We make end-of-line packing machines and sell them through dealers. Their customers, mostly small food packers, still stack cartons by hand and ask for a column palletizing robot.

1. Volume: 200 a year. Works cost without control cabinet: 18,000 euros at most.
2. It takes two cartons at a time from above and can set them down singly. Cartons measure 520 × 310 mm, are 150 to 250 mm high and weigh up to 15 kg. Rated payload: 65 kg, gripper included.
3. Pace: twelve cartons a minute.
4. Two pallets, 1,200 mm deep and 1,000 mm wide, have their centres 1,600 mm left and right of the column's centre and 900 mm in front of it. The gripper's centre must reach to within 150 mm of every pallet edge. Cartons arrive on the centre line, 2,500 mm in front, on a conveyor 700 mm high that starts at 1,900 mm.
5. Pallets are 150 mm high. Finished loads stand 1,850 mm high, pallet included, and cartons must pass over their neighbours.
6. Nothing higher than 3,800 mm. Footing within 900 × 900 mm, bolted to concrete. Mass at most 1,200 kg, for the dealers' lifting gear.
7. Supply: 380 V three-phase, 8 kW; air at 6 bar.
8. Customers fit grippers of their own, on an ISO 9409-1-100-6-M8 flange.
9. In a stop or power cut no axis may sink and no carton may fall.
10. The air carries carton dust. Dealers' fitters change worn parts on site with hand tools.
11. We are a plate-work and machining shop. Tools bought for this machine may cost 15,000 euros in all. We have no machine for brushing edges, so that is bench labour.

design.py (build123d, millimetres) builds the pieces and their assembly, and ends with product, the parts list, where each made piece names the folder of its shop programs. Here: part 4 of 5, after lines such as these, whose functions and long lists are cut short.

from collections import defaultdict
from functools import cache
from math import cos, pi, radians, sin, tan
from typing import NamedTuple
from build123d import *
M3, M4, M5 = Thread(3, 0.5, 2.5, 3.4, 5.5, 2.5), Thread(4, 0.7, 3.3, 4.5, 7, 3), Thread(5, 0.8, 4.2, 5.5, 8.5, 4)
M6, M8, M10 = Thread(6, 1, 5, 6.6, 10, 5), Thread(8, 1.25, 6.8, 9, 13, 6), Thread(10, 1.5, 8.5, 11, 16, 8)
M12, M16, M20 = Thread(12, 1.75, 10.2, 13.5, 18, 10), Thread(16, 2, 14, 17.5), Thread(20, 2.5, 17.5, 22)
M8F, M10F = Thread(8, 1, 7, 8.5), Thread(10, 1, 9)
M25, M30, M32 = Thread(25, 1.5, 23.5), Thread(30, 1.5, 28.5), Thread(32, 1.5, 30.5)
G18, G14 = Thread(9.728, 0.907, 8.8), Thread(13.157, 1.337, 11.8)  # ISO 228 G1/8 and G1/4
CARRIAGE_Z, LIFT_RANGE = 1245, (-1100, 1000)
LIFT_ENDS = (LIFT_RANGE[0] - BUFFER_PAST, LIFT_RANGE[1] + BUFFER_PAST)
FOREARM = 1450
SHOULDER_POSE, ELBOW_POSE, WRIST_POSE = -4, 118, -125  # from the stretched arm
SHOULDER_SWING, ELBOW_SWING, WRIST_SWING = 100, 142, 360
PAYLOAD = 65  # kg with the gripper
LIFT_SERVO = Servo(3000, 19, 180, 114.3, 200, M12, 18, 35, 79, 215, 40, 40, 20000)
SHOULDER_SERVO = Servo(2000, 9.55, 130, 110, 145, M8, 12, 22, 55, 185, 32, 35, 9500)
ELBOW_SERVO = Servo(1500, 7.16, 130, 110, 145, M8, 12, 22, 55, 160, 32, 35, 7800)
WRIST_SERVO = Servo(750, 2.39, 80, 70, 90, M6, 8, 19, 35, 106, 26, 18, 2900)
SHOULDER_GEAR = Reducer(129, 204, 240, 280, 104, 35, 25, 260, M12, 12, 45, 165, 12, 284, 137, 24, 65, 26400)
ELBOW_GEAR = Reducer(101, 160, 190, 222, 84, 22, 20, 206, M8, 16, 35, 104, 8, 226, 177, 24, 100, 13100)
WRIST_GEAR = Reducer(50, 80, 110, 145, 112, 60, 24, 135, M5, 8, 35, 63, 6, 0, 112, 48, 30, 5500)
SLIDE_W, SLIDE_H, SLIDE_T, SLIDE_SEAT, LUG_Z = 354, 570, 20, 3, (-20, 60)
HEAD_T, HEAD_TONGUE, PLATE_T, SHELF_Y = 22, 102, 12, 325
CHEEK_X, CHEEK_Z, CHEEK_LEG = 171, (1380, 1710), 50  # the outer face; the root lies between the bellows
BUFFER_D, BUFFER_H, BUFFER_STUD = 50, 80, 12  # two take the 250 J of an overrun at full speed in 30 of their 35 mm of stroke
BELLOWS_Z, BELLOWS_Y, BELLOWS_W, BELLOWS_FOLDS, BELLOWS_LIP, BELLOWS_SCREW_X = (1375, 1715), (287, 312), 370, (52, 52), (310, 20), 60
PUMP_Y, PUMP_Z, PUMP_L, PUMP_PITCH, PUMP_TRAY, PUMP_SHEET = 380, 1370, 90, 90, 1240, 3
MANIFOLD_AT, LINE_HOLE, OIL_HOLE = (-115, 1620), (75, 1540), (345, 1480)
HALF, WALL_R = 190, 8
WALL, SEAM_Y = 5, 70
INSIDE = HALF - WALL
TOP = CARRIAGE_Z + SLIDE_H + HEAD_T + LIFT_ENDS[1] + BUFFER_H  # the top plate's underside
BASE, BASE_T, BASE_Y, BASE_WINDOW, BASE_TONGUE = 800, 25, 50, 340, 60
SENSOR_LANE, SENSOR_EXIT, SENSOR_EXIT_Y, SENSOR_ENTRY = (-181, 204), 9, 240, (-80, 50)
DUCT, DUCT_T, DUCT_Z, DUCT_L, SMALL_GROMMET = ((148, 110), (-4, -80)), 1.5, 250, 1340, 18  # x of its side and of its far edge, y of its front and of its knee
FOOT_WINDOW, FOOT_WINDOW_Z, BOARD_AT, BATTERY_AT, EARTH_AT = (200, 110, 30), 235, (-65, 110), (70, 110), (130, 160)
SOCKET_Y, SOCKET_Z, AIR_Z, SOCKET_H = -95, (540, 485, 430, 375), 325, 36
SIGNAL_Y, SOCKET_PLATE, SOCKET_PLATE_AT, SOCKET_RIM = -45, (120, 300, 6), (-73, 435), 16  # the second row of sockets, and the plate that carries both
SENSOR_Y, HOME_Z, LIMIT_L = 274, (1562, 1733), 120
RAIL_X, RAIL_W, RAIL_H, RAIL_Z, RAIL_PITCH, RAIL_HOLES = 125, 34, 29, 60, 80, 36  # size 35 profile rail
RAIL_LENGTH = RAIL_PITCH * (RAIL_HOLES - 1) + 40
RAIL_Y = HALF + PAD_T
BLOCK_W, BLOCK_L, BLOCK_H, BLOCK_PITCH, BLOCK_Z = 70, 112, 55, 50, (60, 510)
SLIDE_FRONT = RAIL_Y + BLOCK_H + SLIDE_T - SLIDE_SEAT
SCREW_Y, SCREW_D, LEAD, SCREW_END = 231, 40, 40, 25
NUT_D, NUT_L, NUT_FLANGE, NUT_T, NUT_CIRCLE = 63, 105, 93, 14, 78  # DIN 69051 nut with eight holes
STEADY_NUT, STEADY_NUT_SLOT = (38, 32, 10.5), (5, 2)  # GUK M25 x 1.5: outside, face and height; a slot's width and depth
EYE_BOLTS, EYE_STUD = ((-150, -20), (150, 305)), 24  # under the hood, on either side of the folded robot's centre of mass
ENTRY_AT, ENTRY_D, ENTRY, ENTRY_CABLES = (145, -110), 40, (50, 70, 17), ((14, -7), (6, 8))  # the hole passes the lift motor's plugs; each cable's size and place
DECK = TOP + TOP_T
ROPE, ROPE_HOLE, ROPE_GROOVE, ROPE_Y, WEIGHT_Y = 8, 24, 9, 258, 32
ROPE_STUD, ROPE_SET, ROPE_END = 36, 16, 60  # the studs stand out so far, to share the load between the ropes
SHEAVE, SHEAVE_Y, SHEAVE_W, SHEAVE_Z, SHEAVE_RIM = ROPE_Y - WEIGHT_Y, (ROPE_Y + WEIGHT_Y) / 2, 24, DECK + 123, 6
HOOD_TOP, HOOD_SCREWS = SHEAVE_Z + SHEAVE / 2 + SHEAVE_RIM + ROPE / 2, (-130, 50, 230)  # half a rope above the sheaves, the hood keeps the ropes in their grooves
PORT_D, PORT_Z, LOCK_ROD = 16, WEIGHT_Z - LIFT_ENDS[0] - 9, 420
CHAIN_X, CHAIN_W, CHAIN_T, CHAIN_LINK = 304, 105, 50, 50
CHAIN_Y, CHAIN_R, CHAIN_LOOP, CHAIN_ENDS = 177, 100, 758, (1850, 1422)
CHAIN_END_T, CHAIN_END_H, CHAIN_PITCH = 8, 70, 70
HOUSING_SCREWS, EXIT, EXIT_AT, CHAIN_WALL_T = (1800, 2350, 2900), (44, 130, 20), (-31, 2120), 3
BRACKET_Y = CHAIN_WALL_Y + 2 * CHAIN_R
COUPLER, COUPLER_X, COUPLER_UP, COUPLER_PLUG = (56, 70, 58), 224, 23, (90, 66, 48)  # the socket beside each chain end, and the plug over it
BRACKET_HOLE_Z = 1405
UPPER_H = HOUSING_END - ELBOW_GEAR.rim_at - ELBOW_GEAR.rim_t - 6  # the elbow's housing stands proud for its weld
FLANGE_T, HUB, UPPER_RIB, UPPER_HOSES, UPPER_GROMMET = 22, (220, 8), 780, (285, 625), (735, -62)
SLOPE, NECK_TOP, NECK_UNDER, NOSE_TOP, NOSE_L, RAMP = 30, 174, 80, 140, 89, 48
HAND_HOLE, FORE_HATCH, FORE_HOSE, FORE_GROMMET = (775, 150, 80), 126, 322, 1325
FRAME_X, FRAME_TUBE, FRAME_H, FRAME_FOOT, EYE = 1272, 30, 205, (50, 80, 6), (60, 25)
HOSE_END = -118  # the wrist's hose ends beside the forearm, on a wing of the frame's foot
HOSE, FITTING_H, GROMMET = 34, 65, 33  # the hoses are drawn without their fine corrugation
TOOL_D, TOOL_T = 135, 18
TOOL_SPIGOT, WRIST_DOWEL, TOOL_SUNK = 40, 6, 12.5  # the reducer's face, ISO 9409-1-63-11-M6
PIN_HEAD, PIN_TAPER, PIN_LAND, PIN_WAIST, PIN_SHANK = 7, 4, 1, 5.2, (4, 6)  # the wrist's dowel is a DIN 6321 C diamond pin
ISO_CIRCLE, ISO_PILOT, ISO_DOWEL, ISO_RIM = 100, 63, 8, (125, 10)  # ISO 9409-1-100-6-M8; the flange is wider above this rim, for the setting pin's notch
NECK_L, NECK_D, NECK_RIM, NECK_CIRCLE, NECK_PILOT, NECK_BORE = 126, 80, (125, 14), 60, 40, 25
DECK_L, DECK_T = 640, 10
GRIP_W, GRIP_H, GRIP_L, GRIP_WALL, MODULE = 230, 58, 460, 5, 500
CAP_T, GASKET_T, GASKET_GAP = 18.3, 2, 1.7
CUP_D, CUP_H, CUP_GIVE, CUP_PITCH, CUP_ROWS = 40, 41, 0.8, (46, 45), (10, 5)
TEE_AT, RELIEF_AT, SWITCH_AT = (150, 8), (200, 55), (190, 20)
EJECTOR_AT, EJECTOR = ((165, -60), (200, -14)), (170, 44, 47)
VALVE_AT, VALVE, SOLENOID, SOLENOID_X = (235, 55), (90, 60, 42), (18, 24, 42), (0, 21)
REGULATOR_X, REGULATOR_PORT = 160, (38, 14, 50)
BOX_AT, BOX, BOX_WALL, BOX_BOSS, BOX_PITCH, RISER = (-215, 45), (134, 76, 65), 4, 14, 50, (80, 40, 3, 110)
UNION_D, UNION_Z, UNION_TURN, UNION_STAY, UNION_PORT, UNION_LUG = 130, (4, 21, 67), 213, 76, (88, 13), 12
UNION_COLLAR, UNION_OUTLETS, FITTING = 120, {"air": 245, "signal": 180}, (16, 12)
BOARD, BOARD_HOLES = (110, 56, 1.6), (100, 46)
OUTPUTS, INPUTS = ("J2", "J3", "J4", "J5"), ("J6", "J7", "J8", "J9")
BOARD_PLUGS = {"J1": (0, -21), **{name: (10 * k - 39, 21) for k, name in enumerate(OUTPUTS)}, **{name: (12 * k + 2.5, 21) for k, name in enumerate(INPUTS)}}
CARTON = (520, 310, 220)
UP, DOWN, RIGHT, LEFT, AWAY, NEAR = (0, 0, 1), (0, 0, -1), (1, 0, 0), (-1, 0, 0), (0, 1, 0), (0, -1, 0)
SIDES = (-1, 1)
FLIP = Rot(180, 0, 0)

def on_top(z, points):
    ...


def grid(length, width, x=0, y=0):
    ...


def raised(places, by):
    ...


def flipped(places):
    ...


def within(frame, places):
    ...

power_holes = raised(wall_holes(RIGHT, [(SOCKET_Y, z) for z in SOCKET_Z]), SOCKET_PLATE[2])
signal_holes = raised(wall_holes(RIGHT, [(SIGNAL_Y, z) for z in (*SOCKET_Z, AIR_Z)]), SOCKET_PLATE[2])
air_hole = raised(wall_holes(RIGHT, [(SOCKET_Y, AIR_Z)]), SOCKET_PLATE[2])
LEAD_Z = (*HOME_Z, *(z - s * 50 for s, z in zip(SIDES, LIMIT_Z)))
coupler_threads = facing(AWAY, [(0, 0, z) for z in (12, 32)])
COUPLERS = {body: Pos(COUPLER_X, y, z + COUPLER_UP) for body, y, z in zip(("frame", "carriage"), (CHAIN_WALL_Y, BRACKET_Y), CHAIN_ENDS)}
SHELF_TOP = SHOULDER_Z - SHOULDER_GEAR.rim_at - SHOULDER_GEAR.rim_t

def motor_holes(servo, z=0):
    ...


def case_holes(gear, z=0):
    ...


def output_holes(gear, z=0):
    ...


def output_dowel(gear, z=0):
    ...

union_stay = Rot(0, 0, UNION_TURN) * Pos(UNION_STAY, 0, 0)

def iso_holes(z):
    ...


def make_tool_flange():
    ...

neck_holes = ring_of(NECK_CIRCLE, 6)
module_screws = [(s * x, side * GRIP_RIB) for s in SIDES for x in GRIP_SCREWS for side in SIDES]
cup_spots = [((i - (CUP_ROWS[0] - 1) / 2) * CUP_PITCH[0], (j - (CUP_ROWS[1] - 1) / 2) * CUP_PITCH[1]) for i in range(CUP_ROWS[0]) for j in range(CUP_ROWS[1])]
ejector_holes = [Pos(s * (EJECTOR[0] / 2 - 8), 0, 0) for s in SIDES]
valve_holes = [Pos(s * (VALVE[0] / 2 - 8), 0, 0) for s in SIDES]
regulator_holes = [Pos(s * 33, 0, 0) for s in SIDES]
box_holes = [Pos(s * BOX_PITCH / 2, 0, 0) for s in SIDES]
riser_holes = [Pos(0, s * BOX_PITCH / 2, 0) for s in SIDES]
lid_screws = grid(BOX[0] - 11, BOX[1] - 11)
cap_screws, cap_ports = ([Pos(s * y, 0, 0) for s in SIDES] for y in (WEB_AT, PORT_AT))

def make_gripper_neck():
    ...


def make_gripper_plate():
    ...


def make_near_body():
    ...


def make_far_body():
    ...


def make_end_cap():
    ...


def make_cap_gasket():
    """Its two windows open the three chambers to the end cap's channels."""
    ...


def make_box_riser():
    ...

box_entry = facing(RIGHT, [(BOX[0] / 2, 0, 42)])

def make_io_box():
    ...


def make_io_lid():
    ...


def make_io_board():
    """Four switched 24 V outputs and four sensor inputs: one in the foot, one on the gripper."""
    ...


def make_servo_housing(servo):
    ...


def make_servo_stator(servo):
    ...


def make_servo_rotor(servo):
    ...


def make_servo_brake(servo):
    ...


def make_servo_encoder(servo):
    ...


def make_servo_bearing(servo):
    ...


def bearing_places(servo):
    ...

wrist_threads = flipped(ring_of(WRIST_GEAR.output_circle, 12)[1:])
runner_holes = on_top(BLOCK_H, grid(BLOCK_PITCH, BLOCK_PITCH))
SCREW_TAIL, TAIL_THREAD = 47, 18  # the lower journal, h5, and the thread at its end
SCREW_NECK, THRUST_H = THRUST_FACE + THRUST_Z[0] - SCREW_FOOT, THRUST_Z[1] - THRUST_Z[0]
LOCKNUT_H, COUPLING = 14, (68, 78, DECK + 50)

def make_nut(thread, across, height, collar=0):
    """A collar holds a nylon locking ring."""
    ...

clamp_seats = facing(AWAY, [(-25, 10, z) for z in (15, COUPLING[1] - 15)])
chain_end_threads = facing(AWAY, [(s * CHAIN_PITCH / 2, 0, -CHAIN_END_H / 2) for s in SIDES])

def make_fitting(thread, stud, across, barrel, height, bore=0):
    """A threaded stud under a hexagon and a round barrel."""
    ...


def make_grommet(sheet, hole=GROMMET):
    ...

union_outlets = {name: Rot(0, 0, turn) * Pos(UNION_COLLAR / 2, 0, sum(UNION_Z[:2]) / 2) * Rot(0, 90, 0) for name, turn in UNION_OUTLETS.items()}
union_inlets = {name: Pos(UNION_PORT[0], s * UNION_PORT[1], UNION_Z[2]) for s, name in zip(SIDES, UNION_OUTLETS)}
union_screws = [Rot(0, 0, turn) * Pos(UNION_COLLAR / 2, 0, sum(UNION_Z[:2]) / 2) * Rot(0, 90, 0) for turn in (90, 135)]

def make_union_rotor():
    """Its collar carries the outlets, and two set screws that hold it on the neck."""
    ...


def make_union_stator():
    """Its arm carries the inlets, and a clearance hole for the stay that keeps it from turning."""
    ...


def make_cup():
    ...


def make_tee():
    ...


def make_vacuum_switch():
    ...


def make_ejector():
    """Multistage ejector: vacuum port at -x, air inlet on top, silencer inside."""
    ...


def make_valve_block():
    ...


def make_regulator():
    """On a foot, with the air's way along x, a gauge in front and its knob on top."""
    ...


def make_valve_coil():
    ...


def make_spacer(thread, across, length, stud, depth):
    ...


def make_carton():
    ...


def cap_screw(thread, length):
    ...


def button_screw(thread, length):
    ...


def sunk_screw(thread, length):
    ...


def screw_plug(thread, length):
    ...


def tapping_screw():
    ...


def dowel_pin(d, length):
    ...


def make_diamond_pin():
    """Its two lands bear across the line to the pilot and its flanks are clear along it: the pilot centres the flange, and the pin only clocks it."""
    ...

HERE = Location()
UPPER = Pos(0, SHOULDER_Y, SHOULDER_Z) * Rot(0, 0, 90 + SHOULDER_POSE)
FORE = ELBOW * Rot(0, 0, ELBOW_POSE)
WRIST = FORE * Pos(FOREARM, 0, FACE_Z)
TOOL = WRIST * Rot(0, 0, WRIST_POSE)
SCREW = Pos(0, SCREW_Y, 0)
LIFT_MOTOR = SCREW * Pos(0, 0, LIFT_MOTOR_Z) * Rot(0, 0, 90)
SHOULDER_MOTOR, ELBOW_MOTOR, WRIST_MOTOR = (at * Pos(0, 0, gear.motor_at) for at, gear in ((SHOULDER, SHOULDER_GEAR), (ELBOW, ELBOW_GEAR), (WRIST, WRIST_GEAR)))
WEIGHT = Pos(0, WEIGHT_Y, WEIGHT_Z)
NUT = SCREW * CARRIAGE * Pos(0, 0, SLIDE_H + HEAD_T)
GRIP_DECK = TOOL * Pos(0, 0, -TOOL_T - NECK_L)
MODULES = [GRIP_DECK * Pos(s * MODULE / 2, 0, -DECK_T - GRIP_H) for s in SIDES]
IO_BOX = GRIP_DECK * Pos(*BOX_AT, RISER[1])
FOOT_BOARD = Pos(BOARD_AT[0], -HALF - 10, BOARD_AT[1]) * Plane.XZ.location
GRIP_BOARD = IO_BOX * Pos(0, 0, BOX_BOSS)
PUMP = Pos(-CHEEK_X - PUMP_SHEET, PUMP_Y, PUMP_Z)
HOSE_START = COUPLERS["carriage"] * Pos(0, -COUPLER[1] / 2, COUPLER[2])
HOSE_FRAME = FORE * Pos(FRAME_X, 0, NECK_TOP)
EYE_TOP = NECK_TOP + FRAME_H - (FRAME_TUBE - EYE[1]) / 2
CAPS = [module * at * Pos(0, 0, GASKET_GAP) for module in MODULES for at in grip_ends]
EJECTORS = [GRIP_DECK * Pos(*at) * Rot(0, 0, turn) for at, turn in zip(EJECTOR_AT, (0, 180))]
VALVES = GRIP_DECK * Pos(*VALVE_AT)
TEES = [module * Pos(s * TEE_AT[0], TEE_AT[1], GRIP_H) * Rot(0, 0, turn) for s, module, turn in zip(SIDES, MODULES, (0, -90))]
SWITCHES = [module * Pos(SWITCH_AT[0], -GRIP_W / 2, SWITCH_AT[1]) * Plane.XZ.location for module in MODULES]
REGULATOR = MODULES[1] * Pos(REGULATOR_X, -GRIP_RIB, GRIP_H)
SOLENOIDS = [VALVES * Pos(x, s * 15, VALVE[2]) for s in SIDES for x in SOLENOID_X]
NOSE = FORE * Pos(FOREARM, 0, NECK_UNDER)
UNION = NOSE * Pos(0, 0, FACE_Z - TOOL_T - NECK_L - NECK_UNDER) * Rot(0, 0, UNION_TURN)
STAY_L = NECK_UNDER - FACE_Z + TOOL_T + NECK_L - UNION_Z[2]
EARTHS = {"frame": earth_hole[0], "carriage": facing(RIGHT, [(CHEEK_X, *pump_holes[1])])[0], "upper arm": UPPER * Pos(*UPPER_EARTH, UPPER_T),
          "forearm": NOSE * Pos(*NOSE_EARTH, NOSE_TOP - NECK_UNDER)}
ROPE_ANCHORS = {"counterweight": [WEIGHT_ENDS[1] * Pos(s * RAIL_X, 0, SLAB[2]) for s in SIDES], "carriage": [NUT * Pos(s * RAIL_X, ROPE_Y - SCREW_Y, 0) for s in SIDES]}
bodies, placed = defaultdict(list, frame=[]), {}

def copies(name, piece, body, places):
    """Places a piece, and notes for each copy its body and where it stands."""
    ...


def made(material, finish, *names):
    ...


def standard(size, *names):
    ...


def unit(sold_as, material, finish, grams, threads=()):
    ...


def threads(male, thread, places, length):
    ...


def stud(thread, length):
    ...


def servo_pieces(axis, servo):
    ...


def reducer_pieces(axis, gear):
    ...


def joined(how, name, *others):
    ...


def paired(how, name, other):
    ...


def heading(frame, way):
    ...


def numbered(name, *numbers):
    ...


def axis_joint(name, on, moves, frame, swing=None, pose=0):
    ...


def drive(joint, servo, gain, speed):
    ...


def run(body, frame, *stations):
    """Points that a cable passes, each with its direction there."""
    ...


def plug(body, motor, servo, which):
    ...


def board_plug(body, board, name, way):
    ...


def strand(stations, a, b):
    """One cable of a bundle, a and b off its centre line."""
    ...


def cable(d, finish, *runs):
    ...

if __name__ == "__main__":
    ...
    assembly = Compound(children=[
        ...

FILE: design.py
        *copies("Wrist case screw", cap_screw(M5, WRIST_GEAR.bolt_length), "forearm", within(WRIST, case_holes(WRIST_GEAR, WRIST_GEAR.rim_at + WRIST_GEAR.rim_t))),  # Wrist case screw
        *copies("Wrist motor housing", make_servo_housing(WRIST_SERVO), "forearm", [WRIST_MOTOR]),  # Wrist motor housing
        *copies("Wrist stator", make_servo_stator(WRIST_SERVO), "forearm", [WRIST_MOTOR]),  # Wrist stator
        *copies("Wrist rotor", make_servo_rotor(WRIST_SERVO), "wrist rotor", [WRIST_MOTOR]),  # Wrist rotor
        *copies("Wrist motor bearing", make_servo_bearing(WRIST_SERVO), "forearm", within(WRIST_MOTOR, bearing_places(WRIST_SERVO))),  # Wrist motor bearing
        *copies("Wrist brake", make_servo_brake(WRIST_SERVO), "forearm", [WRIST_MOTOR]),  # Wrist brake
        *copies("Wrist encoder", make_servo_encoder(WRIST_SERVO), "forearm", [WRIST_MOTOR]),  # Wrist encoder
        *copies("Wrist motor screw", cap_screw(WRIST_SERVO.bolt, 20), "forearm", within(WRIST_MOTOR, motor_holes(WRIST_SERVO, WRIST_SERVO.flange))),  # Wrist motor screw
        *copies("Tool flange", make_tool_flange(), "tool", [TOOL]),  # Tool flange
        *copies("Wrist dowel", make_diamond_pin(), "tool", within(TOOL, output_dowel(WRIST_GEAR))),  # Wrist dowel
        *copies("Tool flange screw", cap_screw(M6, 16), "tool", within(TOOL, flipped(output_holes(WRIST_GEAR, TOOL_SUNK - TOOL_T)))),  # Tool flange screw
        # The gripper
        *copies("Gripper neck", make_gripper_neck(), "tool", [TOOL * Pos(0, 0, -TOOL_T)]),  # Gripper neck
        *copies("Tool dowel", dowel_pin(ISO_DOWEL, 24), "tool", [TOOL * Pos(ISO_CIRCLE / 2, 0, 12 - TOOL_T) * FLIP]),  # Tool dowel
        *copies("Neck screw", cap_screw(M8, 30), "tool", within(TOOL, flipped(iso_holes(-TOOL_T - NECK_RIM[1])))),  # Neck screw
        *copies("Gripper plate", make_gripper_plate(), "tool", [GRIP_DECK * Pos(0, 0, -DECK_T)]),  # Gripper plate
        *copies("Plate screw", sunk_screw(M8, 25), "tool", within(GRIP_DECK, flipped(raised(neck_holes, -DECK_T)))),  # Plate screw
        *copies("Near body", make_near_body(), "tool", MODULES[:1]),  # Near body
        *copies("Far body", make_far_body(), "tool", MODULES[1:]),  # Far body
        *copies("Module screw", cap_screw(M6, 20), "tool", within(GRIP_DECK, on_top(0, module_screws))),  # Module screw
        *copies("Cap gasket", make_cap_gasket(), "tool", raised(CAPS, -GASKET_GAP)),  # Cap gasket
        *copies("End cap", make_end_cap(), "tool", CAPS),  # End cap
        *copies("Cap screw", cap_screw(M6, 25), "tool", [cap * hole for cap in CAPS for hole in raised(cap_screws, CAP_T - 7)]),  # Cap screw
        *copies("Port plug", screw_plug(M10F, 8), "tool", [cap * hole for cap in CAPS for hole in raised(cap_ports, CAP_T - 1)]),  # Port plug
        *copies("Suction cup", make_cup(), "tool", [module * Pos(*spot) for module in MODULES for spot in cup_spots]),  # Suction cup
        *copies("Vacuum tee", make_tee(), "tool", TEES),  # Vacuum tee
        *copies("Relief valve", make_fitting(G18, GRIP_WALL, 14, 13, 20), "tool", [module * Pos(s * RELIEF_AT[0], RELIEF_AT[1], GRIP_H) for s, module in zip(SIDES, MODULES)]),  # Relief valve
        *copies("Vacuum switch", make_vacuum_switch(), "tool", SWITCHES),  # Vacuum switch
        *copies("Regulator", make_regulator(), "tool", [REGULATOR]),  # Regulator
        *copies("Regulator screw", button_screw(M6, 12), "tool", within(REGULATOR, raised(regulator_holes, 4))),  # Regulator screw
        *copies("Ejector", make_ejector(), "tool", EJECTORS),  # Ejector
        *copies("Ejector screw", cap_screw(M5, 55), "tool", [at * hole for at in EJECTORS for hole in raised(ejector_holes, EJECTOR[2])]),  # Ejector screw
        *copies("Valve block", make_valve_block(), "tool", [VALVES]),  # Valve block
        *copies("Valve coil", make_valve_coil(), "tool", SOLENOIDS),  # Valve coil
        *copies("Valve screw", cap_screw(M5, 50), "tool", within(VALVES, raised(valve_holes, VALVE[2]))),  # Valve screw
        *copies("Union rotor", make_union_rotor(), "tool", [GRIP_DECK]),  # Union rotor
        *copies("Union screw", screw_plug(M6, (UNION_COLLAR - NECK_D) / 2), "tool", within(GRIP_DECK, union_screws)),  # Union screw
        *copies("Union stator", make_union_stator(), "forearm", [UNION]),  # Union stator
        *copies("Union stay", make_spacer(M6, 10, STAY_L, 10, 15), "forearm", [NOSE * union_stay * FLIP]),  # Union stay
        *copies("Stay screw", cap_screw(M6, 25), "forearm", [UNION * Pos(UNION_STAY, 0, UNION_Z[2] - UNION_LUG) * FLIP]),  # Stay screw
        *copies("Box riser", make_box_riser(), "tool", [GRIP_DECK * Pos(*BOX_AT)]),  # Box riser
        *copies("Riser screw", cap_screw(M5, 12), "tool", within(GRIP_DECK * Pos(*BOX_AT), raised(riser_holes, RISER[2]))),  # Riser screw
        *copies("IO box", make_io_box(), "tool", [IO_BOX]),  # IO box
        *copies("Box screw", button_screw(M5, 16), "tool", within(IO_BOX, raised(box_holes, BOX_WALL))),  # Box screw
        *copies("Box nut", make_nut(M5, 8, 4.7, 1.5), "tool", within(IO_BOX, flipped(raised(box_holes, -RISER[2])))),  # Box nut
        *copies("IO board", make_io_board(), "tool", [GRIP_BOARD]),  # IO board
        *copies("Box board screw", tapping_screw(), "tool", within(GRIP_BOARD, on_top(BOARD[2], grid(*BOARD_HOLES)))),  # Box board screw
        *copies("Grommet", make_grommet(BOX_WALL), "tool", within(IO_BOX, box_entry)),  # Grommet

        *copies("IO lid", make_io_lid(), "tool", [IO_BOX * Pos(0, 0, BOX[2])]),  # IO lid
        *copies("Box lid screw", tapping_screw(), "tool", within(IO_BOX, on_top(BOX[2] + 3, lid_screws))),  # Box lid screw
        *copies("Carton", make_carton(), "tool", [GRIP_DECK * Pos(s * (CARTON[0] / 2 + 2), 0, CUP_GIVE - DECK_T - GRIP_H - CUP_H) for s in SIDES]),  # Carton
    ])

    # The bundle's way: up the column's duct, through the chain, along three hoses and inside both links. The chain's cables are a set of their own, plugged
    # in at both ends and tied to the combs there.
    DUCT_X = (INSIDE + DUCT[0][0]) / 2
    column_lane = (run("frame", HERE, *[((DUCT_X, EXIT_AT[0], z), UP) for z in (800, EXIT_AT[1] - 90)], ((INSIDE + 3, *EXIT_AT), (1, 0, 1.2)), ((255, -5, EXIT_AT[1] + 45), (0.6, 1, 0)))
                   + run("frame", COUPLERS["frame"], ((30, -COUPLER[1] / 2 - 10, 210), (-0.2, 0.2, -1)), ((0, -COUPLER[1] / 2, COUPLER[2]), DOWN)))
    chain_lane = (run("frame", Pos(CHAIN_X, CHAIN_Y, 0), ((0, -CHAIN_R, CHAIN_ENDS[0] + COUPLER_UP), DOWN), ((0, -CHAIN_R, CHAIN_LOOP), DOWN), ((0, 0, CHAIN_LOOP - CHAIN_R), AWAY), ((0, CHAIN_R, CHAIN_LOOP), UP))
                  + run("carriage", HERE, ((CHAIN_X, CHAIN_Y + CHAIN_R, CHAIN_ENDS[1] + COUPLER_UP), UP)))
    shoulder_hose = (run("carriage", HOSE_START, ((0, 0, FITTING_H), UP), ((0, 0, 210), UP), ((-20, 115, 460), (-0.3, 1, 0.6)))
                     + run("upper arm", UPPER * Pos(UPPER_HOSES[0], 0, UPPER_H), ((-55, -20, 290), (0.6, 0.2, -1)), ((0, 0, FITTING_H), DOWN)))
    elbow_hose = (run("upper arm", UPPER * Pos(UPPER_HOSES[1], 0, UPPER_H), ((0, 0, FITTING_H), UP), ((15, 0, 270), (0.2, 0, 1)))
                  + run("forearm", FORE, ((176, 0, 604), (1, 0, -0.25)), ((319, 0, 509), (1, 0, -1.2)), ((373, 0, 345), DOWN), ((340, 0, 175), (-0.3, 0, -1)), ((FORE_HOSE, 0, FITTING_H), DOWN)))
    wrist_hose = (run("forearm", FORE * Pos(FOREARM, 0, EYE_TOP), ((0, 0, FITTING_H), UP), ((-8, -55, 140), (-0.2, -1, 0)), ((-110, -130, 10), (-0.55, -0.1, -1)))
                  + run("forearm", HOSE_FRAME, ((0, HOSE_END, FRAME_FOOT[2] + FITTING_H), DOWN)))
    to_shoulder = run("carriage", HOSE_START, ((0, 0, -12), UP)) + shoulder_hose + run("upper arm", UPPER, ((UPPER_HOSES[0], 0, UPPER_H - 10), DOWN))
    to_elbow = to_shoulder + run("upper arm", UPPER, ((UPPER_HOSES[0] + 70, 0, 45), RIGHT), ((UPPER_HOSES[1] - 70, 0, 45), RIGHT))
    to_nose = (to_elbow + run("upper arm", UPPER, ((UPPER_HOSES[1], 0, UPPER_H - 10), UP)) + elbow_hose
               + run("forearm", FORE, ((FORE_HOSE, 0, -10), DOWN), ((FORE_HOSE + 60, 0, -65), RIGHT), ((540, 0, -60), (1, 0, 0.1)), ((735, 0, 35), (1, 0, 0.58)), ((950, 0, 122), RIGHT),
                     ((FORE_GROMMET - 55, 0, 118), RIGHT), ((FORE_GROMMET, 0, NECK_TOP - 6), UP), ((FORE_GROMMET, 0, NECK_TOP + 4), UP)))
    to_union = (to_nose + run("forearm", FORE, ((FRAME_X + 30, 0, NECK_TOP + 95), UP), ((FRAME_X + 85, 0, NECK_TOP + 160), RIGHT), ((FOREARM - 40, 0, NECK_TOP + 152), RIGHT), ((FOREARM, 0, EYE_TOP - 12), UP))
                + wrist_hose + run("forearm", HOSE_FRAME, ((0, HOSE_END, -5), DOWN), ((0, HOSE_END, -60), DOWN)))
    bond = strand(to_nose, 8.5, -7.8)

    def through_chain(d, finish, start, offset, *onward):
        """One line in its three lengths: in the column, in the chain, and from the carriage's socket on."""
        return [cable(d, finish, start, strand(column_lane, *offset)), cable(d, finish, strand(chain_lane, *offset)), cable(d, finish, *onward)]

    def up_the_arm(d, finish, start, way, offset, *onward):
        return through_chain(d, finish, start, offset, strand(way, *offset), *onward)

    def onto_carriage(x, z):
        """Out of the carriage's socket and through the bracket."""
        return run("carriage", COUPLERS["carriage"], ((x, z - 40, 0), DOWN)) + run("carriage", HERE, *[((COUPLER_X + x, y, BRACKET_HOLE_Z + z), AWAY) for y in (BRACKET_Y - 2, BRACKET_Y + 8)])

    def into_union(name):
        """From the hose's end in under the nose, above all that turns with the gripper."""
        return run("forearm", UNION * union_inlets[name], ((70, 0, 60), (-1, 0, -0.2)), ((0, 0, FITTING[1]), DOWN))

    def out_of_union(name):
        return run("tool", GRIP_DECK * union_outlets[name], ((0, 0, FITTING[1]), UP))

    def power_socket(number, y=0):
        return run("frame", Pos(0, y, 0) * power_holes[number], ((0, 0, -10), DOWN))

    def signal_socket(number, y=0):
        return run("frame", Pos(0, y, 0) * signal_holes[number], ((0, 0, -10), DOWN))

    def power(number):
        z = SOCKET_Z[number] + 50
        return power_socket(number) + run("frame", HERE, ((152, SOCKET_Y - 20, z), (0, -0.4, 1)), ((160 + 5 * number, SOCKET_Y - 40, z + 110), UP), ((DUCT_X, -80, 720), (0, 0.6, 1)))

    def signal(number, y=0):
        return signal_socket(number, y) + run("frame", HERE, ((160, SIGNAL_Y + 7 * number - 14, signal_holes[number].position.Z + 30), UP))

    def foot_window(x, way):
        return run("frame", HERE, ((x, -INSIDE - 3, FOOT_WINDOW_Z - 45), way))

    def to_foot(start, x):
        return start + run("frame", HERE, ((162, -110, DUCT_Z), (0, -0.3, -1))) + foot_window(x, NEAR)

    def from_foot(x):
        return foot_window(x, AWAY) + run("frame", HERE, ((160, -150, DUCT_Z), UP), ((172, -150, 560), UP), ((DUCT_X, -80, 720), (0, 0.6, 1)))

    def to_head(which):
        x, y = ENTRY_AT[0], ENTRY_AT[1] + ENTRY_CABLES[which][1]
        return run("frame", HERE, *[((x, y, z), UP) for z in (760, TOP - 60, DECK + 25)], ((15 * which, 50, HOOD_TOP - 20), (0, 0.1, 1))) + plug("frame", LIFT_MOTOR, LIFT_SERVO, which)

    def earth(body, way):
        """Reaches a link's earth lug, or leaves it (way -1)."""
        side = Vector({"frame": LEFT, "carriage": NEAR, "upper arm": heading(UPPER, NEAR), "forearm": heading(FORE, NEAR)}[body])
        return [(body, (EARTHS[body] * Pos(0, 0, 2.5)).position + side * 7, side * -way)]

    def sensor_lead(z, name):
        x = BOARD_AT[0] + BOARD_PLUGS[name][0]
        start = run("frame", HERE, ((-HALF - 6, SENSOR_Y - (5.5 if z in HOME_Z else 15), z), NEAR), ((-HALF - 12, SENSOR_EXIT_Y + 12, z), NEAR), ((-HALF - 2, SENSOR_EXIT_Y, z), RIGHT), ((4 - HALF, SENSOR_EXIT_Y, z), RIGHT))
        down = run("frame", HERE, *[((*SENSOR_LANE, height), DOWN) for height in (z - 30, SENSOR_ENTRY[1] + 15)], *[((x, SENSOR_LANE[1], BASE_T + 7), RIGHT) for x in (-160, SENSOR_ENTRY[0] - 22)])
        through = run("frame", HERE, *[((SENSOR_ENTRY[0], y, SENSOR_ENTRY[1]), NEAR) for y in (HALF + 3, INSIDE - 4)], ((-130, 170, BASE_T + 4), LEFT),
                      *[((8 - INSIDE, y, BASE_T + 4), NEAR) for y in (120, -90)], ((x, -150, 120), (0.3, -0.3, 1)))
        return cable(3, "black rubber", start, down, through, foot_window(x, NEAR), run("frame", HERE, ((x, -HALF - 32, 160), DOWN)), board_plug("frame", FOOT_BOARD, name, DOWN))

    def tool_lead(name, y, *runs):
        return cable(4, "black rubber", board_plug("tool", GRIP_BOARD, name, UP), run("tool", IO_BOX, ((BOX[0] / 2 - 6, y, 46), RIGHT), ((BOX[0] / 2 + 4, y, 46), RIGHT)), *runs)

    def valve_lead(k):
        z, x = 10 + 4 * k, VALVE_AT[0] + SOLENOID_X[k % 2]
        return tool_lead(OUTPUTS[k], 8 - 2 * k, run("tool", GRIP_DECK, ((-126, 80, 45 + z), (0.3, 0.6, -1)), ((-60, 108, z), RIGHT), ((160, 108, z), RIGHT), ((x - 8, 98, 85), (0.2, -0.3, 1))),
                         run("tool", SOLENOIDS[k], ((0, 0, SOLENOID[2]), DOWN)))

    def switch_lead(k, y, *stations):
        return tool_lead(INPUTS[k], y, run("tool", GRIP_DECK, *stations, ((SWITCH_AT[0] + SIDES[k] * MODULE / 2 - 22, -GRIP_W / 2 - 7, SWITCH_AT[1] - GRIP_H - DECK_T), RIGHT)))

    def oil_line(port, side, up, *stations):
        x, z = side * LINE_HOLE[0], LINE_HOLE[1] + up
        return cable(4, "clear", run("carriage", HERE, ((MANIFOLD_AT[0], SLIDE_FRONT + 16, MANIFOLD_AT[1] + port), AWAY), ((x - 20, SLIDE_FRONT + 24, z + 20), (1, 0, -0.6)),
                                     ((x, SLIDE_FRONT + 3, z), NEAR), ((x, SLIDE_FRONT - SLIDE_T - 2, z), NEAR), *stations))

    WHITE, ORANGE, BLACK, BLUE_TUBE = "#dfe2e5 paint", "#e08a1e paint", "black paint", "#1848b8 plastic"
    STEEL, SHEET_STEEL, ALUMINIUM = "mild steel S235", "steel DC01", "aluminium 6061-T6"
    BALL_SCREW, THRUST_UNIT = "ball screw 40 x 40, C5, with flanged nut", "ball screw support unit FK30, paired angular-contact bearings"
    STEADY_SET = "angular-contact ball bearings 7205 B 2RS, P5, matched back to back with light preload"
    CHAIN, PUMP_UNIT = "closed cable chain 105 x 50 R100, end brackets with steel thread bushes and strain-relief combs", "automatic lubricator 24 V 10 W, 0.3 l"
    PLANETARY, VALVE_UNIT = "flange planetary reducer 50:1, size 110, with crossed-roller bearing and seal", "two double 3/2 solenoid valves 24 V 1.8 W, each half normally open and half normally closed, on a manifold"
    BUFFER, UNION_UNIT = "polyurethane buffer 50 x 80, M10, 80 Shore A, 170 J in 35 mm", "through-bore rotary union 80 x 130, one air way 10 bar and 12 slip rings 24 V 2 A, with rubber-bushed torque arm"
    CONNECTOR = "latching modular connector, coded, with inserts for power (630 V 25 A), screened signals and air"
    SOCKETS = [name for name in placed if name.rpartition("-")[0].lower().endswith(("power socket", "encoder socket", "signal socket"))]
    ACROSS_FORE, ALONG_FORE, ACROSS_UPPER = heading(FORE, AWAY), heading(FORE, RIGHT), heading(UPPER, AWAY)

    product = {
        "name": "Column palletizing robot",
        "yearly": 200,
        "pieces": {
            **made(STEEL, WHITE, "Base plate", "Back shell", "Front shell", "Gusset", "Column rib", "Top seat", "Rail pad", "Steady pad", "Weight guide", "Buffer post", "Foot cheek", "Socket plate", "Top plate", "Motor web", "Motor plate"),
            **made(SHEET_STEEL, WHITE, "Foot cover", "Hatch cover", "Chain wall", "Chain housing", "Housing cap", "Hood", "Hood end", "Cable duct", "Pump bracket"),
            **made(SHEET_STEEL, BLACK, "Left guard", "Upper guard", "Right guard"),
            **made(STEEL, "dark grey paint", "Weight slab", "Weight end"),
            **made("steel C45", "blackened steel", "Sheave", "Sheave axle", "Axle cap", "Screw steady", "Steady cover"),
            **made("acetal (POM)", "white plastic", "Guide shoe"),
            **made(STEEL, ORANGE, "Slide plate", "Head plate", "Cheek", "Shelf", "Shoulder housing", "Chain bracket", "Upper floor", "Upper deck", "Upper wall", "Upper rib", "Shoulder flange", "Elbow housing",
                   "Stop block", "Shoulder hub", "Stop socket", "Left wall", "Right wall", "Top strip", "Under strip", "Root plate", "Root rib", "Nose block", "Frame foot", "Frame post", "Frame bar", "Hose eye"),
            **made("structural steel S355", "blackened steel", "Stop pin"),
            **made(SHEET_STEEL, ORANGE, "Shoulder lid", "Upper lid", "Elbow lid"),
            **made(ALUMINIUM, "aluminium", "Shoulder adapter", "Elbow adapter", "Tool flange", "Gripper neck", "Gripper plate"),
            **made("aluminium 6063-T6", "aluminium", "Near body", "Far body", "Box riser"),
            **made(ALUMINIUM, "#0c84dc anodised aluminium", "End cap"),
            **made("rubber EPDM", "black rubber", "Cap gasket"),
            **made("PA12", "black plastic", "IO box", "IO lid"),
            **made("FR4", "green plastic", "IO board"),
            **servo_pieces("Lift", LIFT_SERVO), **servo_pieces("Shoulder", SHOULDER_SERVO), **servo_pieces("Elbow", ELBOW_SERVO), **servo_pieces("Wrist", WRIST_SERVO),
            **reducer_pieces("Shoulder", SHOULDER_GEAR), **reducer_pieces("Elbow", ELBOW_GEAR),
            "Wrist reducer case": unit(PLANETARY, "steel", "blackened steel", 2900, threads(False, M6, motor_holes(WRIST_SERVO, WRIST_GEAR.length), 15)),
            "Wrist carrier": unit(PLANETARY, "steel", "steel", 1950, threads(False, M6, wrist_threads, 13)),
            "Wrist main bearing": unit(PLANETARY, "steel", "steel", 400),
            "Wrist output seal": unit(PLANETARY, "rubber NBR", "black rubber", 20),
            "Wrist input gear": unit(PLANETARY, "steel", "steel", 200),
            "Input seal": unit("shaft seal DIN 3760 40 x 55 x 8", "rubber NBR", "black rubber", 12),
            "Grease nipple": unit("grease nipple G1/8", "steel", "zinc steel", 10, stud(G18, 8)),
            "Grease plug": unit("screw plug G1/8 with sealing ring, opened as the vent when greasing", "steel", "zinc steel", 12, stud(G18, 8)),
            "Rail": unit(f"profile rail size 35, {RAIL_LENGTH} long", "steel", "steel", 17900),
            "Runner block": unit("sealed runner block size 35, 50 kN", "steel", "steel", 1450, threads(False, M8, runner_holes, 13)),
            "Ball screw": unit(BALL_SCREW, "steel", "steel", 23850, threads(True, M30, [Pos(0, 0, SCREW_NECK + THRUST_H + LOCKNUT_H + 2)], LOCKNUT_H + 6)
                               + threads(True, M25, [Pos(0, 0, TAIL_THREAD - SCREW_TAIL)], TAIL_THREAD)),
            "Ball nut": unit(BALL_SCREW, "steel", "steel", 1700),
            "Thrust housing": unit(THRUST_UNIT, "steel", "blackened steel", 1500),
            "Thrust bearings": unit(THRUST_UNIT, "steel", "steel", 600),
            "Screw lock nut": unit("self-locking shaft nut M30 x 1.5", "steel", "blackened steel", 90, threads(False, M30, [Pos(0, 0, LOCKNUT_H)], LOCKNUT_H)),
            "Steady bearing outer": unit(STEADY_SET, "steel", "steel", 80),
            "Steady bearing inner": unit(STEADY_SET, "steel", "steel", 50),
            "Steady shim": unit("shim rings DIN 988 25 x 35, a pack of about 2 mm, chosen in steps of 0.05", "steel", "steel", 7),
            "Steady lock nut": unit("self-locking slotted shaft nut GUK M25 x 1.5", "steel", "zinc steel", 45, threads(False, M25, [Pos(0, 0, STEADY_NUT[2])], STEADY_NUT[2])),
            "Coupling": unit("clamping disc coupling 25 / 35, 90 N m", "aluminium", "aluminium", 520, threads(False, M6, raised(clamp_seats, -11), 16)),
            **{name: unit(BUFFER, "TPU", "#b08a30 plastic", 230, stud(M10, BUFFER_STUD)) for name in ("Lift buffer", "Weight buffer")},
            "Eye bolt": unit(f"collar eye bolt M20 x {EYE_STUD}, 1200 kg", "steel", "zinc steel", 450, stud(M20, EYE_STUD)),
            "Stop sleeve": unit("polyurethane tube spring 56 x 35 x 50, 90 Shore A", "TPU", "black rubber", 90),
            "Rope terminal": unit("swaged swivel stud terminal M12 for 8 mm rope", "steel", "zinc steel", 110, stud(M12, ROPE_STUD)),
            **{f"{name} bellows": unit(f"pleated bellows {BELLOWS_W} wide, {folds} folds, with a slotted PVC stiffener in each fold and steel end frames", "fabric", "#202226 fabric", 2000)
               for name, folds in zip(("Lower", "Upper"), BELLOWS_FOLDS)},
            "Cable chain": unit(CHAIN, "PA6-GF30", "#161a24 plastic", 3600),
            "Chain end": unit(CHAIN, "PA6-GF30", "#161a24 plastic", 150, threads(False, M6, chain_end_threads, CHAIN_END_T)),
            "Pump head": unit(PUMP_UNIT, "ABS", "#20242a plastic", 700),
            "Pump body": unit(PUMP_UNIT, "brass", "brass", 450),
            "Pump tank": unit(PUMP_UNIT, "PC", "clear", 300),
            "Oil manifold": unit("five-way metering oil manifold", "brass", "brass", 190),
            "Power socket": unit("round panel socket M32 x 1.5, keyed, 6 poles, 630 V 50 A", "zinc", "chrome", 190, stud(M32, 10)),
            **{f"{axis} power socket": unit(f"round panel socket M25 x 1.5, key coding {code}, 8 poles, 630 V 30 A", "zinc", "chrome", 110, stud(M25, 10)) for axis, code in zip(("Shoulder", "Elbow", "Wrist"), "ABC")},
            **{f"{axis} encoder socket": unit(f"round panel socket M25 x 1.5, key coding {code}, 12 poles, 100 V 7 A", "zinc", "chrome", 90, stud(M25, 10)) for axis, code in zip(("Lift", "Shoulder", "Elbow", "Wrist"), "DEFG")},
            "Signal socket": unit("round panel socket M25 x 1.5, keyed, 19 poles, 100 V 7 A", "zinc", "chrome", 90, stud(M25, 10)),
            "Column socket": unit(CONNECTOR, "aluminium", "#8c9094 paint", 420, threads(False, M6, coupler_threads, 10)),
            "Carriage socket": unit(CONNECTOR, "aluminium", "#8c9094 paint", 420, threads(False, M6, coupler_threads, 10) + threads(False, M32, [Pos(0, -COUPLER[1] / 2, COUPLER[2])], 12)),
            "Chain plug": unit(CONNECTOR, "aluminium", "#8c9094 paint", 380),
            "Cable entry": unit("split cable entry frame with strain-relief grommets for 14 and 6 mm cables", "PA6", "black plastic", 50),
            "Port cap": unit("blanking cap for a 16 mm hole in 5 mm walls", "rubber EPDM", "white rubber", 1.5),
            "Air inlet": unit("air coupling G1/4, 10 mm tube", "brass", "chrome", 60, stud(G14, 10)),
            "Earth lug": unit("ring terminal M6, 2 x 4 mm2", "copper", "copper", 0.7),
            "Encoder battery": unit("encoder backup battery box 3.6 V, with fuse and blocking diode", "ABS", "black plastic", 45),
            "Board spacer": unit("hexagon spacer M3 x 10, male and female", "brass", "brass", 2, stud(M3, WALL) + threads(False, M3, [Pos(0, 0, 10)], 7)),
            "Home sensor": unit("inductive sensor M8, 24 V PNP", "stainless steel", "steel", 15, stud(M8F, 6)),
            "Limit sensor": unit("inductive overtravel switch, 24 V PNP, normally closed", "PBT-GF30", "black plastic", 60),
            "Hose fitting": unit("swivel fitting M32 x 1.5 for corrugated hose NW29", "PA6", "black plastic", 45, stud(M32, 10)),
            **{name: unit("grommet 33 for 4 mm walls", "rubber EPDM", "black rubber", 5) for name in ("Grommet", "Bracket grommet")},
            "Upper grommet": unit("grommet 33 for 5 mm walls", "rubber EPDM", "black rubber", 5),
            "Suction cup": unit("bellows suction cup 40, G1/8, with flow restrictor and sealing lip", "rubber NBR", "#14245a rubber", 18, threads(True, G18, [Pos(0, 0, GRIP_WALL)], GRIP_WALL)),
            "Vacuum tee": unit("push-in run tee G1/4, swivelling, with sealing ring", "brass", "chrome", 32, stud(G14, 7)),
            "Relief valve": unit("vacuum relief valve G1/8, with sealing ring", "PA6", "black plastic", 12, stud(G18, GRIP_WALL)),
            "Vacuum switch": unit("vacuum switch G1/8, 24 V PNP, with sealing ring", "PBT-GF30", "black plastic", 20, stud(G18, GRIP_WALL)),
            "Ejector": unit("multistage vacuum ejector with non-return valve, 300 l/min of suction for 135 l/min of air at 5 bar", "aluminium", "#8c9094 paint", 550),
            "Regulator": unit("pressure regulator with filter and gauge, 0.5 to 7 bar", "aluminium", "#9a9ea4 paint", 380),
            "Valve block": unit(VALVE_UNIT, "aluminium", "aluminium", 480),
            "Valve coil": unit(VALVE_UNIT, "PA6-GF30", "black plastic", 70),
            "Port plug": unit("taper screw plug DIN 906 M10 x 1, coated with sealant", "steel", "blackened steel", 3, stud(M10F, 8)),
            "Union rotor": unit(UNION_UNIT, "aluminium", "aluminium", 700, threads(False, M6, union_screws, (UNION_COLLAR - NECK_D) / 2 - 0.2)),
            "Union stator": unit(UNION_UNIT, "aluminium", "aluminium", 1200),
            "Union stay": unit(f"hexagon spacer M6 x {STAY_L}, male and female", "steel", "zinc steel", 55, stud(M6, 10) + threads(False, M6, [Pos(0, 0, STAY_L)], 15)),
            "Carton": {**unit("filled carton 520 x 310 x 220", "card", "#a88a68 card", 10000), "prop": True},
            **standard("BEARING 6205", "Sheave bearing inner", "Sheave bearing outer"),
            # Screws of the drives and guides are class 12.9 and the lock rods 8.8; all but the earth screws are set with medium thread locker
            **standard("ISO7380 M3x6", "Board screw"), **standard("ISO7380 M4x8", "Shoulder lid screw", "Upper lid screw", "Elbow lid screw"), **standard("ISO7380 M5x12", "Socket plate screw", "Bellows screw"),
            **standard("ISO7380 M5x8", "Foot screw", "Hatch screw", "Guard screw", "Housing screw", "Hood screw"), **standard("ISO7380 M5x10", "Chain wall screw"), **standard("ISO7380 M5x16", "Box screw"),
            **standard("ISO7380 M6x10", "Chain screw", "Chain socket screw"), **standard("ISO7380 M6x12", "Regulator screw"), **standard("ISO7380 M6x16", "Frame screw"),
            **standard("ISO4762 M4x10", "Battery screw", "Sensor screw"),
            **standard("ISO4762 M5x12", "Riser screw"), **standard("ISO4762 M5x16", "Steady cover screw"), **standard("ISO4762 M5x25", "Manifold screw", "Entry screw"), **standard("ISO4762 M5x35", "Wrist case screw"),
            **standard("ISO4762 M5x50", "Valve screw"), **standard("ISO4762 M5x55", "Ejector screw"),
            **standard("ISO4762 M6x10", "Earth screw"), **standard("ISO4762 M6x16", "Tool flange screw"),
            **standard("ISO4762 M6x20", "Pump screw", "Wrist motor screw", "Module screw"), **standard("ISO4762 M6x25", "Cap screw", "Coupling screw", "Stay screw"),
            **standard(f"ISO4762 M6x{WRIST_GEAR.draw_screw}", "Wrist draw screw"), **standard("ISO4026 M6x20", "Union screw"),
            **standard("ISO4762 M8x20", "Block screw"), **standard("ISO4762 M8x25", "Shoulder motor screw", "Elbow motor screw"), **standard("ISO4762 M8x40", "Shoe screw"),
            **standard("ISO4762 M8x30", "Rail screw", "Steady screw", "Ball nut screw", "Shoulder adapter screw", "Elbow adapter screw", "Neck screw"),
            **standard("ISO4762 M10x35", "Stop screw"), **standard("ISO4762 M10x40", "Thrust screw"), **standard("ISO4762 M10x110", "Axle screw"),
            **standard("ISO4762 M12x40", "Shoulder output screw", "Elbow output screw"), **standard("ISO4762 M12x45", "Top screw"), **standard("ISO4762 M12x50", "Lift motor screw"),
            **standard("ISO10642 M8x25", "Plate screw"), **standard("ISO4017 M20x60", "Levelling screw"),
            **standard("TAPPING 2.9x9.5", "Box board screw", "Box lid screw"), **standard("ROD M16x450", "Tie rod"), **standard(f"ROD M12x{LOCK_ROD}", "Lock rod"),
            **standard("ISO4032 M12", "Rope nut", "Lock rod nut"), **standard("ISO4032 M20", "Levelling nut"), **standard("ISO4035 M8x1", "Sensor nut"),
            **standard("ISO7040 M5", "Box nut"), **standard("ISO7040 M10", "Axle nut"), **standard("ISO7040 M16", "Tie nut"),
            **standard("CLINCH M4", "Guard nut"), **standard("CLINCH M5", "Housing nut"), **standard("CLINCH M6", "Frame nut"),
            **standard("ISO2338 6x16", "Steady dowel"), **standard("ISO2338 8x24", "Motor plate dowel", "Tool dowel"), **standard("ISO2338 10x24", "Output dowel", "Top dowel"),
            "Wrist dowel": unit(f"diamond locating pin DIN 6321 C {WRIST_DOWEL} x {PIN_HEAD}, hardened and ground", "steel", "steel", 1.5),
            "Circlip": {**unit("circlip DIN 472 52 x 2", "spring steel", "blackened steel", 10), "flexible": True},
            "Earth washer": unit("toothed lock washer DIN 6798 for M6", "spring steel", "zinc steel", 0.3),
            "Shoe sleeve": unit("spacer sleeve 11 x 8.4 x 28", "steel", "zinc steel", 8),
            "Sensor grommet": unit("grommet 9 for 2 mm walls", "rubber EPDM", "black rubber", 1),
            **{f"{name} grommet": unit(f"sleeve grommet {SMALL_GROMMET} for {wall} mm walls", "rubber EPDM", "black rubber", 3)
               for name, wall in (("Lead", WALL), ("Cheek", PLATE_T), ("Slide", SLIDE_T))},
            **{f"{name} grommet": unit(f"grommet strip for {wall} mm walls, cut to length", "rubber EPDM", "black rubber", grams)
               for name, wall, grams in (("Foot", WALL, 20), ("Exit", WALL, 12))},
        },
        "bodies": bodies,
        "joins": [
            # MIG fillets and seams, stitched on the duct and the covers; frames are stress-relieved, and then their seats are milled and bored in one clamping each
            *joined("weld", "Base plate", "Back shell", "Front shell", "Gusset", "Buffer post", "Foot cheek"),
            *joined("weld", "Back shell", "Front shell", "Weight guide", "Cable duct", "Top seat-2", *numbered("Gusset", 1, 4)),
            *joined("weld", "Front shell", "Column rib", "Rail pad", "Steady pad", "Top seat-1", *numbered("Gusset", 2, 3)),
            *joined("weld", "Top plate", "Motor web"), *joined("weld", "Hood", "Hood end"), *joined("weld", "Chain housing", "Housing cap"),
            *joined("weld", "Slide plate", "Head plate", "Cheek"), *joined("weld", "Shelf", "Cheek", "Shoulder housing"), *joined("weld", "Cheek-2", "Chain bracket"), *paired("weld", "Cheek", "Stop block"),
            *joined("weld", "Upper floor", "Shoulder flange", "Elbow housing", "Upper rib", "Upper wall", "Stop socket"), *joined("weld", "Shoulder hub", "Shoulder flange", "Upper deck"),
            *joined("weld", "Upper deck", "Elbow housing", "Upper wall", "Stop socket"), *joined("weld", "Upper rib", "Upper wall"), *joined("weld", "Upper wall-1", "Upper wall-2"),
            *joined("weld", "Left wall", "Right wall", "Top strip", "Under strip", "Root plate", "Root rib", "Nose block"),
            *joined("weld", "Right wall", "Top strip", "Under strip", "Root plate", "Nose block"),
            *joined("weld", "Top strip", "Root plate", "Nose block"), *joined("weld", "Under strip", "Nose block"), *joined("weld", "Root rib", "Root plate"),
            *joined("weld", "Frame post", "Frame foot", "Frame bar"), *joined("weld", "Frame bar", "Hose eye"),
            *paired("press", "Sheave", "Sheave bearing outer"),
            *joined("press", "Left guard", *numbered("Guard nut", 1, 2)), *joined("press", "Upper guard", *numbered("Guard nut", 3, 4)),
            *joined("press", "Housing nut", "Chain wall"), *joined("press", "Frame nut", "Top strip"),
            *paired("press", "Stop sleeve", "Stop pin"), *paired("press", "Top dowel", "Top seat"), *joined("press", "Steady dowel", "Steady pad"),
            *paired("press", "Motor plate dowel", "Motor web"), *joined("press", "Tool dowel", "Tool flange"),
            *joined("press", "Output dowel-1", "Shoulder carrier"), *joined("press", "Output dowel-2", "Elbow carrier"), *joined("press", "Wrist dowel", "Tool flange"),
            *joined("press", "Input seal-1", "Shoulder adapter"), *joined("press", "Input seal-2", "Elbow adapter"),
            *joined("press", "Shoulder O-ring", "Shoulder adapter"), *joined("press", "Elbow O-ring", "Elbow adapter"),
            *joined("clamp", "Coupling", "Ball screw", "Lift rotor"),
        ],
        "joints": [
            {"name": "lift", "type": "slide", "on": "frame", "moves": "carriage", "at": [0, RAIL_Y, CARRIAGE_Z], "axis": UP, "range": LIFT_RANGE},
            axis_joint("shoulder", "carriage", "upper arm", UPPER, SHOULDER_SWING, SHOULDER_POSE),
            axis_joint("elbow", "upper arm", "forearm", FORE, ELBOW_SWING, ELBOW_POSE),
            axis_joint("wrist", "forearm", "tool", TOOL, WRIST_SWING, WRIST_POSE),
            axis_joint("lift rotor", "frame", "lift rotor", SCREW * Pos(0, 0, DECK)),
            axis_joint("shoulder rotor", "carriage", "shoulder rotor", SHOULDER_MOTOR),
            axis_joint("elbow rotor", "upper arm", "elbow rotor", ELBOW_MOTOR),
            axis_joint("wrist rotor", "forearm", "wrist rotor", WRIST_MOTOR),
            {"name": "counterweight", "type": "slide", "on": "frame", "moves": "counterweight", "at": WEIGHT.position, "axis": UP, "range": [-LIFT_RANGE[1], -LIFT_RANGE[0]]},
            *[{"name": name, "type": "hinge", "on": "frame", "moves": name, "at": [s * RAIL_X, SHEAVE_Y, SHEAVE_Z], "axis": RIGHT} for s, name in zip(SIDES, ("left sheave", "right sheave"))],
        ],
        "stops": [{"joint": joint, "at": at, "between": pair} for joint, at, pair in (
            ("lift", LIFT_ENDS[0], ["Shelf-1", "Lift buffer-1"]), ("lift", LIFT_ENDS[1], ["Head plate-1", "Lift buffer-3"]))],
        "couples": [
            {"follows": "lift rotor", "drive": "lift", "ratio": -360 / LEAD, "between": ["Ball screw-1", "Ball nut-1"], "unit": True},
            *[{"follows": f"{axis} rotor", "drive": axis, "ratio": gear.ratio, "between": [f"{axis.title()} input gear-1", f"{axis.title()} carrier-1"], "unit": True}
              for axis, gear in (("shoulder", SHOULDER_GEAR), ("elbow", ELBOW_GEAR), ("wrist", WRIST_GEAR))],
            {"follows": "counterweight", "drive": "lift", "ratio": -1, "cable": True},
        ],
        # Efficiencies: 0.9 for the screw and the planetary stages, 0.8 for the cycloidal ones
        "drives": [drive("lift", LIFT_SERVO, 0.9 * 2000 * pi / LEAD, 800), drive("shoulder", SHOULDER_SERVO, 0.8 * SHOULDER_GEAR.ratio, 120),
                   drive("elbow", ELBOW_SERVO, 0.8 * ELBOW_GEAR.ratio, 150), drive("wrist", WRIST_SERVO, 0.9 * WRIST_GEAR.ratio, 240)],
        "tools": [{"on": "Gripper plate-1", "at": (GRIP_DECK * Pos(0, 0, -DECK_T - GRIP_H - CUP_H)).position, "payload_kg": PAYLOAD}],
        "slings": [["Upper bellows-1", "frame", "carriage"], ["Lower bellows-1", "frame", "carriage"], ["Cable chain-1", "frame", "carriage"]],
        # The cabinet (380 V three-phase, 8 kW) holds the isolator, a breaker for each of the four drives, the fused 24 V 10 A supply and the two-channel
        # stop relay. On a stop button, a fence door or an overtravel switch the drives brake all four axes, and then lose their torque and drop the brakes
        # (stop category 1); in a power cut the brakes fall at once. Its cables end at the column's sockets, each with a size or key coding of its own:
        #   power 1      lift drive, 380 V 12 A (35 A peak) on a 50 A socket, its 24 V 1 A brake output and earth: 14 mm cable, 4 x 2.5 + 2 x 0.75 mm2
        #   power 2 to 4 shoulder drive 6 A (18 A peak): 12 mm; elbow drive 5 A (15 A peak): 10 mm; wrist drive 2.5 A (8 A peak): 8 mm; each with its 24 V brake
        #   signal 1 to 4  the encoders, 5 V 0.2 A each from their drives: 6 mm cables; the 3.6 V cell in the foot is linked to all four and keeps their turns
        #   signal 5     24 V 2 A and signals for both IO boards, each fused at 1.5 A: 6 mm cables. The foot's board switches the lubricator (J2) and reads two home
        #                sensors and two overtravel switches (J6 to J9); the gripper's switches four solenoids (J2 to J5) and reads the vacuum switches (J6, J7)
        #   earth        4 mm2 from power 1 to a stud on the column, and on to one each on carriage, upper arm and forearm
        #   air inlet    6 bar: 10 mm tube to the regulator (5 bar) and the valves, 8 mm to each ejector and blow-off port, 12 mm vacuum line to each zone.
        #                The ejectors' valves are open without current, so the cartons stay held in a stop or a power cut while air arrives; air and signals cross the wrist in its rotary union
        "cables": [
            *[cable(ROPE, "steel", run("carriage", ROPE_ANCHORS["carriage"][k], ((0, 0, ROPE_SET + ROPE_END), UP)),
                    run("frame", Pos(s * RAIL_X, SHEAVE_Y, SHEAVE_Z), *[((0, SHEAVE / 2 * cos(n * pi / 4), SHEAVE / 2 * sin(n * pi / 4)), (0, -sin(n * pi / 4), cos(n * pi / 4))) for n in range(5)]),
                    run("counterweight", ROPE_ANCHORS["counterweight"][k], ((0, 0, ROPE_SET + ROPE_END), DOWN))) for k, s in enumerate(SIDES)],
            *[cable(HOSE, "black rubber", hose) for hose in (shoulder_hose, elbow_hose, wrist_hose)],

            cable(14, "orange rubber", power(0)[:2], to_head(0)),
            cable(6, "green rubber", signal(0), run("frame", HERE, ((160, -85, 660), (0, -0.4, 1))), to_head(1)),
            *through_chain(12, "black rubber", power(1), (10.5, 13), onto_carriage(4, -4), run("carriage", HERE, ((225, 450, 1330), (-0.2, 1, -0.6))), plug("carriage", SHOULDER_MOTOR, SHOULDER_SERVO, 0)),
            *through_chain(6, "black rubber", signal(1), (12.5, -12.5), onto_carriage(5, 7), run("carriage", HERE, ((240, 450, 1300), (-0.2, 1, -0.8))), plug("carriage", SHOULDER_MOTOR, SHOULDER_SERVO, 1)),
            *[length for which, (d, start, offset, y) in enumerate(((10, power(2), (0, -8.3), 4), (6, signal(2), (-9.5, -3.3), -6)))
              for length in up_the_arm(d, "black rubber", start, to_elbow, offset, run("upper arm", UPPER * Pos(*UPPER_GROMMET, UPPER_H), ((-60, y, -70), RIGHT), ((0, y, -10), UP), ((0, y, 6), UP)),
                                       plug("upper arm", ELBOW_MOTOR, ELBOW_SERVO, which))],
            *[length for which, (d, start, offset) in enumerate(((8, power(3), (9, 0)), (6, signal(3), (-9.5, 3.3))))
              for length in up_the_arm(d, "black rubber", start, to_nose, offset, plug("forearm", WRIST_MOTOR, WRIST_SERVO, which))],
            *up_the_arm(6, "black rubber", signal(4, 5), to_union, (-1.5, 0), into_union("signal")),
            cable(6, "black rubber", out_of_union("signal"), run("tool", GRIP_DECK, ((-118, 12, 42), (-0.2, 0.6, 1))),
                  run("tool", IO_BOX, ((BOX[0] / 2 + 4, 0, 37), LEFT), ((BOX[0] / 2 - 6, 0, 37), LEFT)), board_plug("tool", GRIP_BOARD, "J1", DOWN)),
            *up_the_arm(10, "black rubber", run("frame", air_hole[0], ((0, 0, -10), DOWN)) + run("frame", HERE, ((152, SOCKET_Y - 25, AIR_Z + 45), (0, -0.5, 1)), ((150, -155, 500), UP), ((DUCT_X, -80, 720), (0, 0.6, 1))),
                        to_union, (0, 8.3), into_union("air")),
            cable(10, BLUE_TUBE, out_of_union("air"), run("tool", GRIP_DECK, ((5, -108, 13), RIGHT), ((250, -100, 18), RIGHT)), run("tool", REGULATOR, ((-REGULATOR_PORT[0], *REGULATOR_PORT[1:]), RIGHT))),
            cable(10, BLUE_TUBE, run("tool", REGULATOR, (REGULATOR_PORT, RIGHT)), run("tool", GRIP_DECK, ((485, -45, 55), AWAY), ((430, -15, 70), LEFT), ((345, 25, 45), (-1, 0.4, -0.5))),
                  run("tool", VALVES, ((VALVE[0] / 2 + 12, -15, 22), LEFT))),
            cable(6, "grey rubber", to_foot(signal_socket(4, -5), 20), run("frame", HERE, ((10, -HALF - 34, 120), (-0.5, 0, -1))), board_plug("frame", FOOT_BOARD, "J1", DOWN)),
            cable(3, "red rubber", to_foot(signal_socket(3, -7), BATTERY_AT[0] - 20), run("frame", HERE, ((BATTERY_AT[0], -HALF - 14, BATTERY_AT[1] + 18), DOWN))),
            cable(4, "green rubber", to_foot(power_socket(0, -10) + run("frame", HERE, ((166, SOCKET_Y - 12, SOCKET_Z[0] - 30), DOWN)), 68), earth("frame", 1)),
            *through_chain(4, "green rubber", earth("frame", -1) + from_foot(74), (8.5, -7.8), onto_carriage(-7, -4), earth("carriage", 1)),
            cable(4, "green rubber", bond[:len(to_shoulder)], earth("upper arm", 1)),
            cable(4, "green rubber", earth("upper arm", -1), bond[len(to_elbow) - 1:], run("forearm", NOSE, ((-90, 20, 125), (1, 0.6, 0))), earth("forearm", 1)),
            *[sensor_lead(z, name) for z, name in zip(LEAD_Z, INPUTS)],
            *through_chain(5, "black rubber", board_plug("frame", FOOT_BOARD, OUTPUTS[0], UP) + run("frame", HERE, ((-90, -HALF - 32, 160), UP)) + from_foot(-72), (-11, -11), onto_carriage(-5, 6),
                           run("carriage", HERE, ((205, 342, 1450), (-0.2, 0.2, 1)), *[((s * (CHEEK_X + 4), OIL_HOLE[0], OIL_HOLE[1] + 3), LEFT) for s in SIDES[::-1]], ((-215, 320, 1450), (-0.2, -0.2, -1))),
                           run("carriage", PUMP, ((-50, -38, 30), AWAY))),
            *[valve_lead(k) for k in range(len(OUTPUTS))],
            switch_lead(0, -8, ((-132, -70, 30), (0, -1, -0.4)), ((-110, -125, 0), (0.2, -0.3, -1))),
            switch_lead(1, -4, ((-126, -45, 40), (0.1, -1, -0.6)), ((-50, -110, 5), RIGHT), ((320, -111, 5), RIGHT), ((360, -124, -18), (1, 0, -0.8))),
            *[cable(8, BLUE_TUBE, run("tool", VALVES, ((-25, y, VALVE[2] + 12), UP)), run("tool", GRIP_DECK, top), run("tool", at, ((55, 0, EJECTOR[2] + 12), DOWN)))
              for y, top, at in ((-15, ((215, -10, 108), NEAR), EJECTORS[0]), (15, ((177, 28, 105), (-0.6, -0.8, 0)), EJECTORS[1]))],
            cable(12, BLUE_TUBE, run("tool", EJECTORS[0], ((-EJECTOR[0] / 2 - 14, 0, 28), LEFT)), run("tool", GRIP_DECK, ((0, -80, 34), (-1, -0.3, 0.1)), ((-100, -92, 44), LEFT), ((-290, -95, 22), (-1, 0, -0.2))), run("tool", TEES[0], ((0, -28, 24), AWAY))),
            cable(12, BLUE_TUBE, run("tool", EJECTORS[1], ((-EJECTOR[0] / 2 - 14, 0, 28), LEFT)), run("tool", TEES[1], ((0, -28, 24), AWAY))),
            cable(8, BLUE_TUBE, run("tool", VALVES, ((-VALVE[0] / 2 - 12, -15, 22), LEFT)),
                  run("tool", GRIP_DECK, ((70, 60, 12), (-1, 0.6, 0)), ((-20, 78, 12), (-1, -0.2, 0)), ((-88, 25, 30), (-0.4, -1, 0.2)), ((-150, -45, 70), (-1, -0.2, 0.7)), ((-290, 10, 126), (-1, 0.8, 0)), ((-385, 50, 85), (-0.2, 0, -1))),
                  run("tool", TEES[0], ((0, 0, 38), DOWN))),
            cable(8, BLUE_TUBE, run("tool", VALVES, ((VALVE[0] / 2 + 12, 15, 22), RIGHT)), run("tool", GRIP_DECK, ((365, 40, 85), (1, -0.8, 0.2))), run("tool", TEES[1], ((0, 0, 38), DOWN))),
            cable(6, "clear", run("carriage", HERE, ((PUMP.position.X - 42, PUMP_Y - 40, PUMP_Z - 18), NEAR), ((PUMP.position.X - 32, 318, PUMP_Z + 40), UP),
                                  *[((x, OIL_HOLE[0], OIL_HOLE[1] - 3), RIGHT) for x in (-CHEEK_X - 4, PLATE_T + 4 - CHEEK_X)], ((MANIFOLD_AT[0], SLIDE_FRONT + 18, SHELF_TOP + 10), (0, -0.3, 1)),
                                  ((MANIFOLD_AT[0], SLIDE_FRONT + 8, MANIFOLD_AT[1] - 45), UP))),
            oil_line(0, -1, 0, ((-LINE_HOLE[0], 247, LINE_HOLE[1] + 25), UP), ((-68, 245, NUT.position.Z - 95), UP), ((-NUT_D / 2, SCREW_Y, NUT.position.Z - 55), RIGHT)),
            *[oil_line(6 * way - 18 * side, side, 4 * way, ((side * (LINE_HOLE[0] + 15), 250, LINE_HOLE[1] + 30 * way), (0.5 * side, 0, way)), ((side * RAIL_X, 254, CARRIAGE_Z + z - way * BLOCK_L / 2), (0, 0, way)))
              for side in SIDES for way, z in zip(SIDES, BLOCK_Z)],
        ],
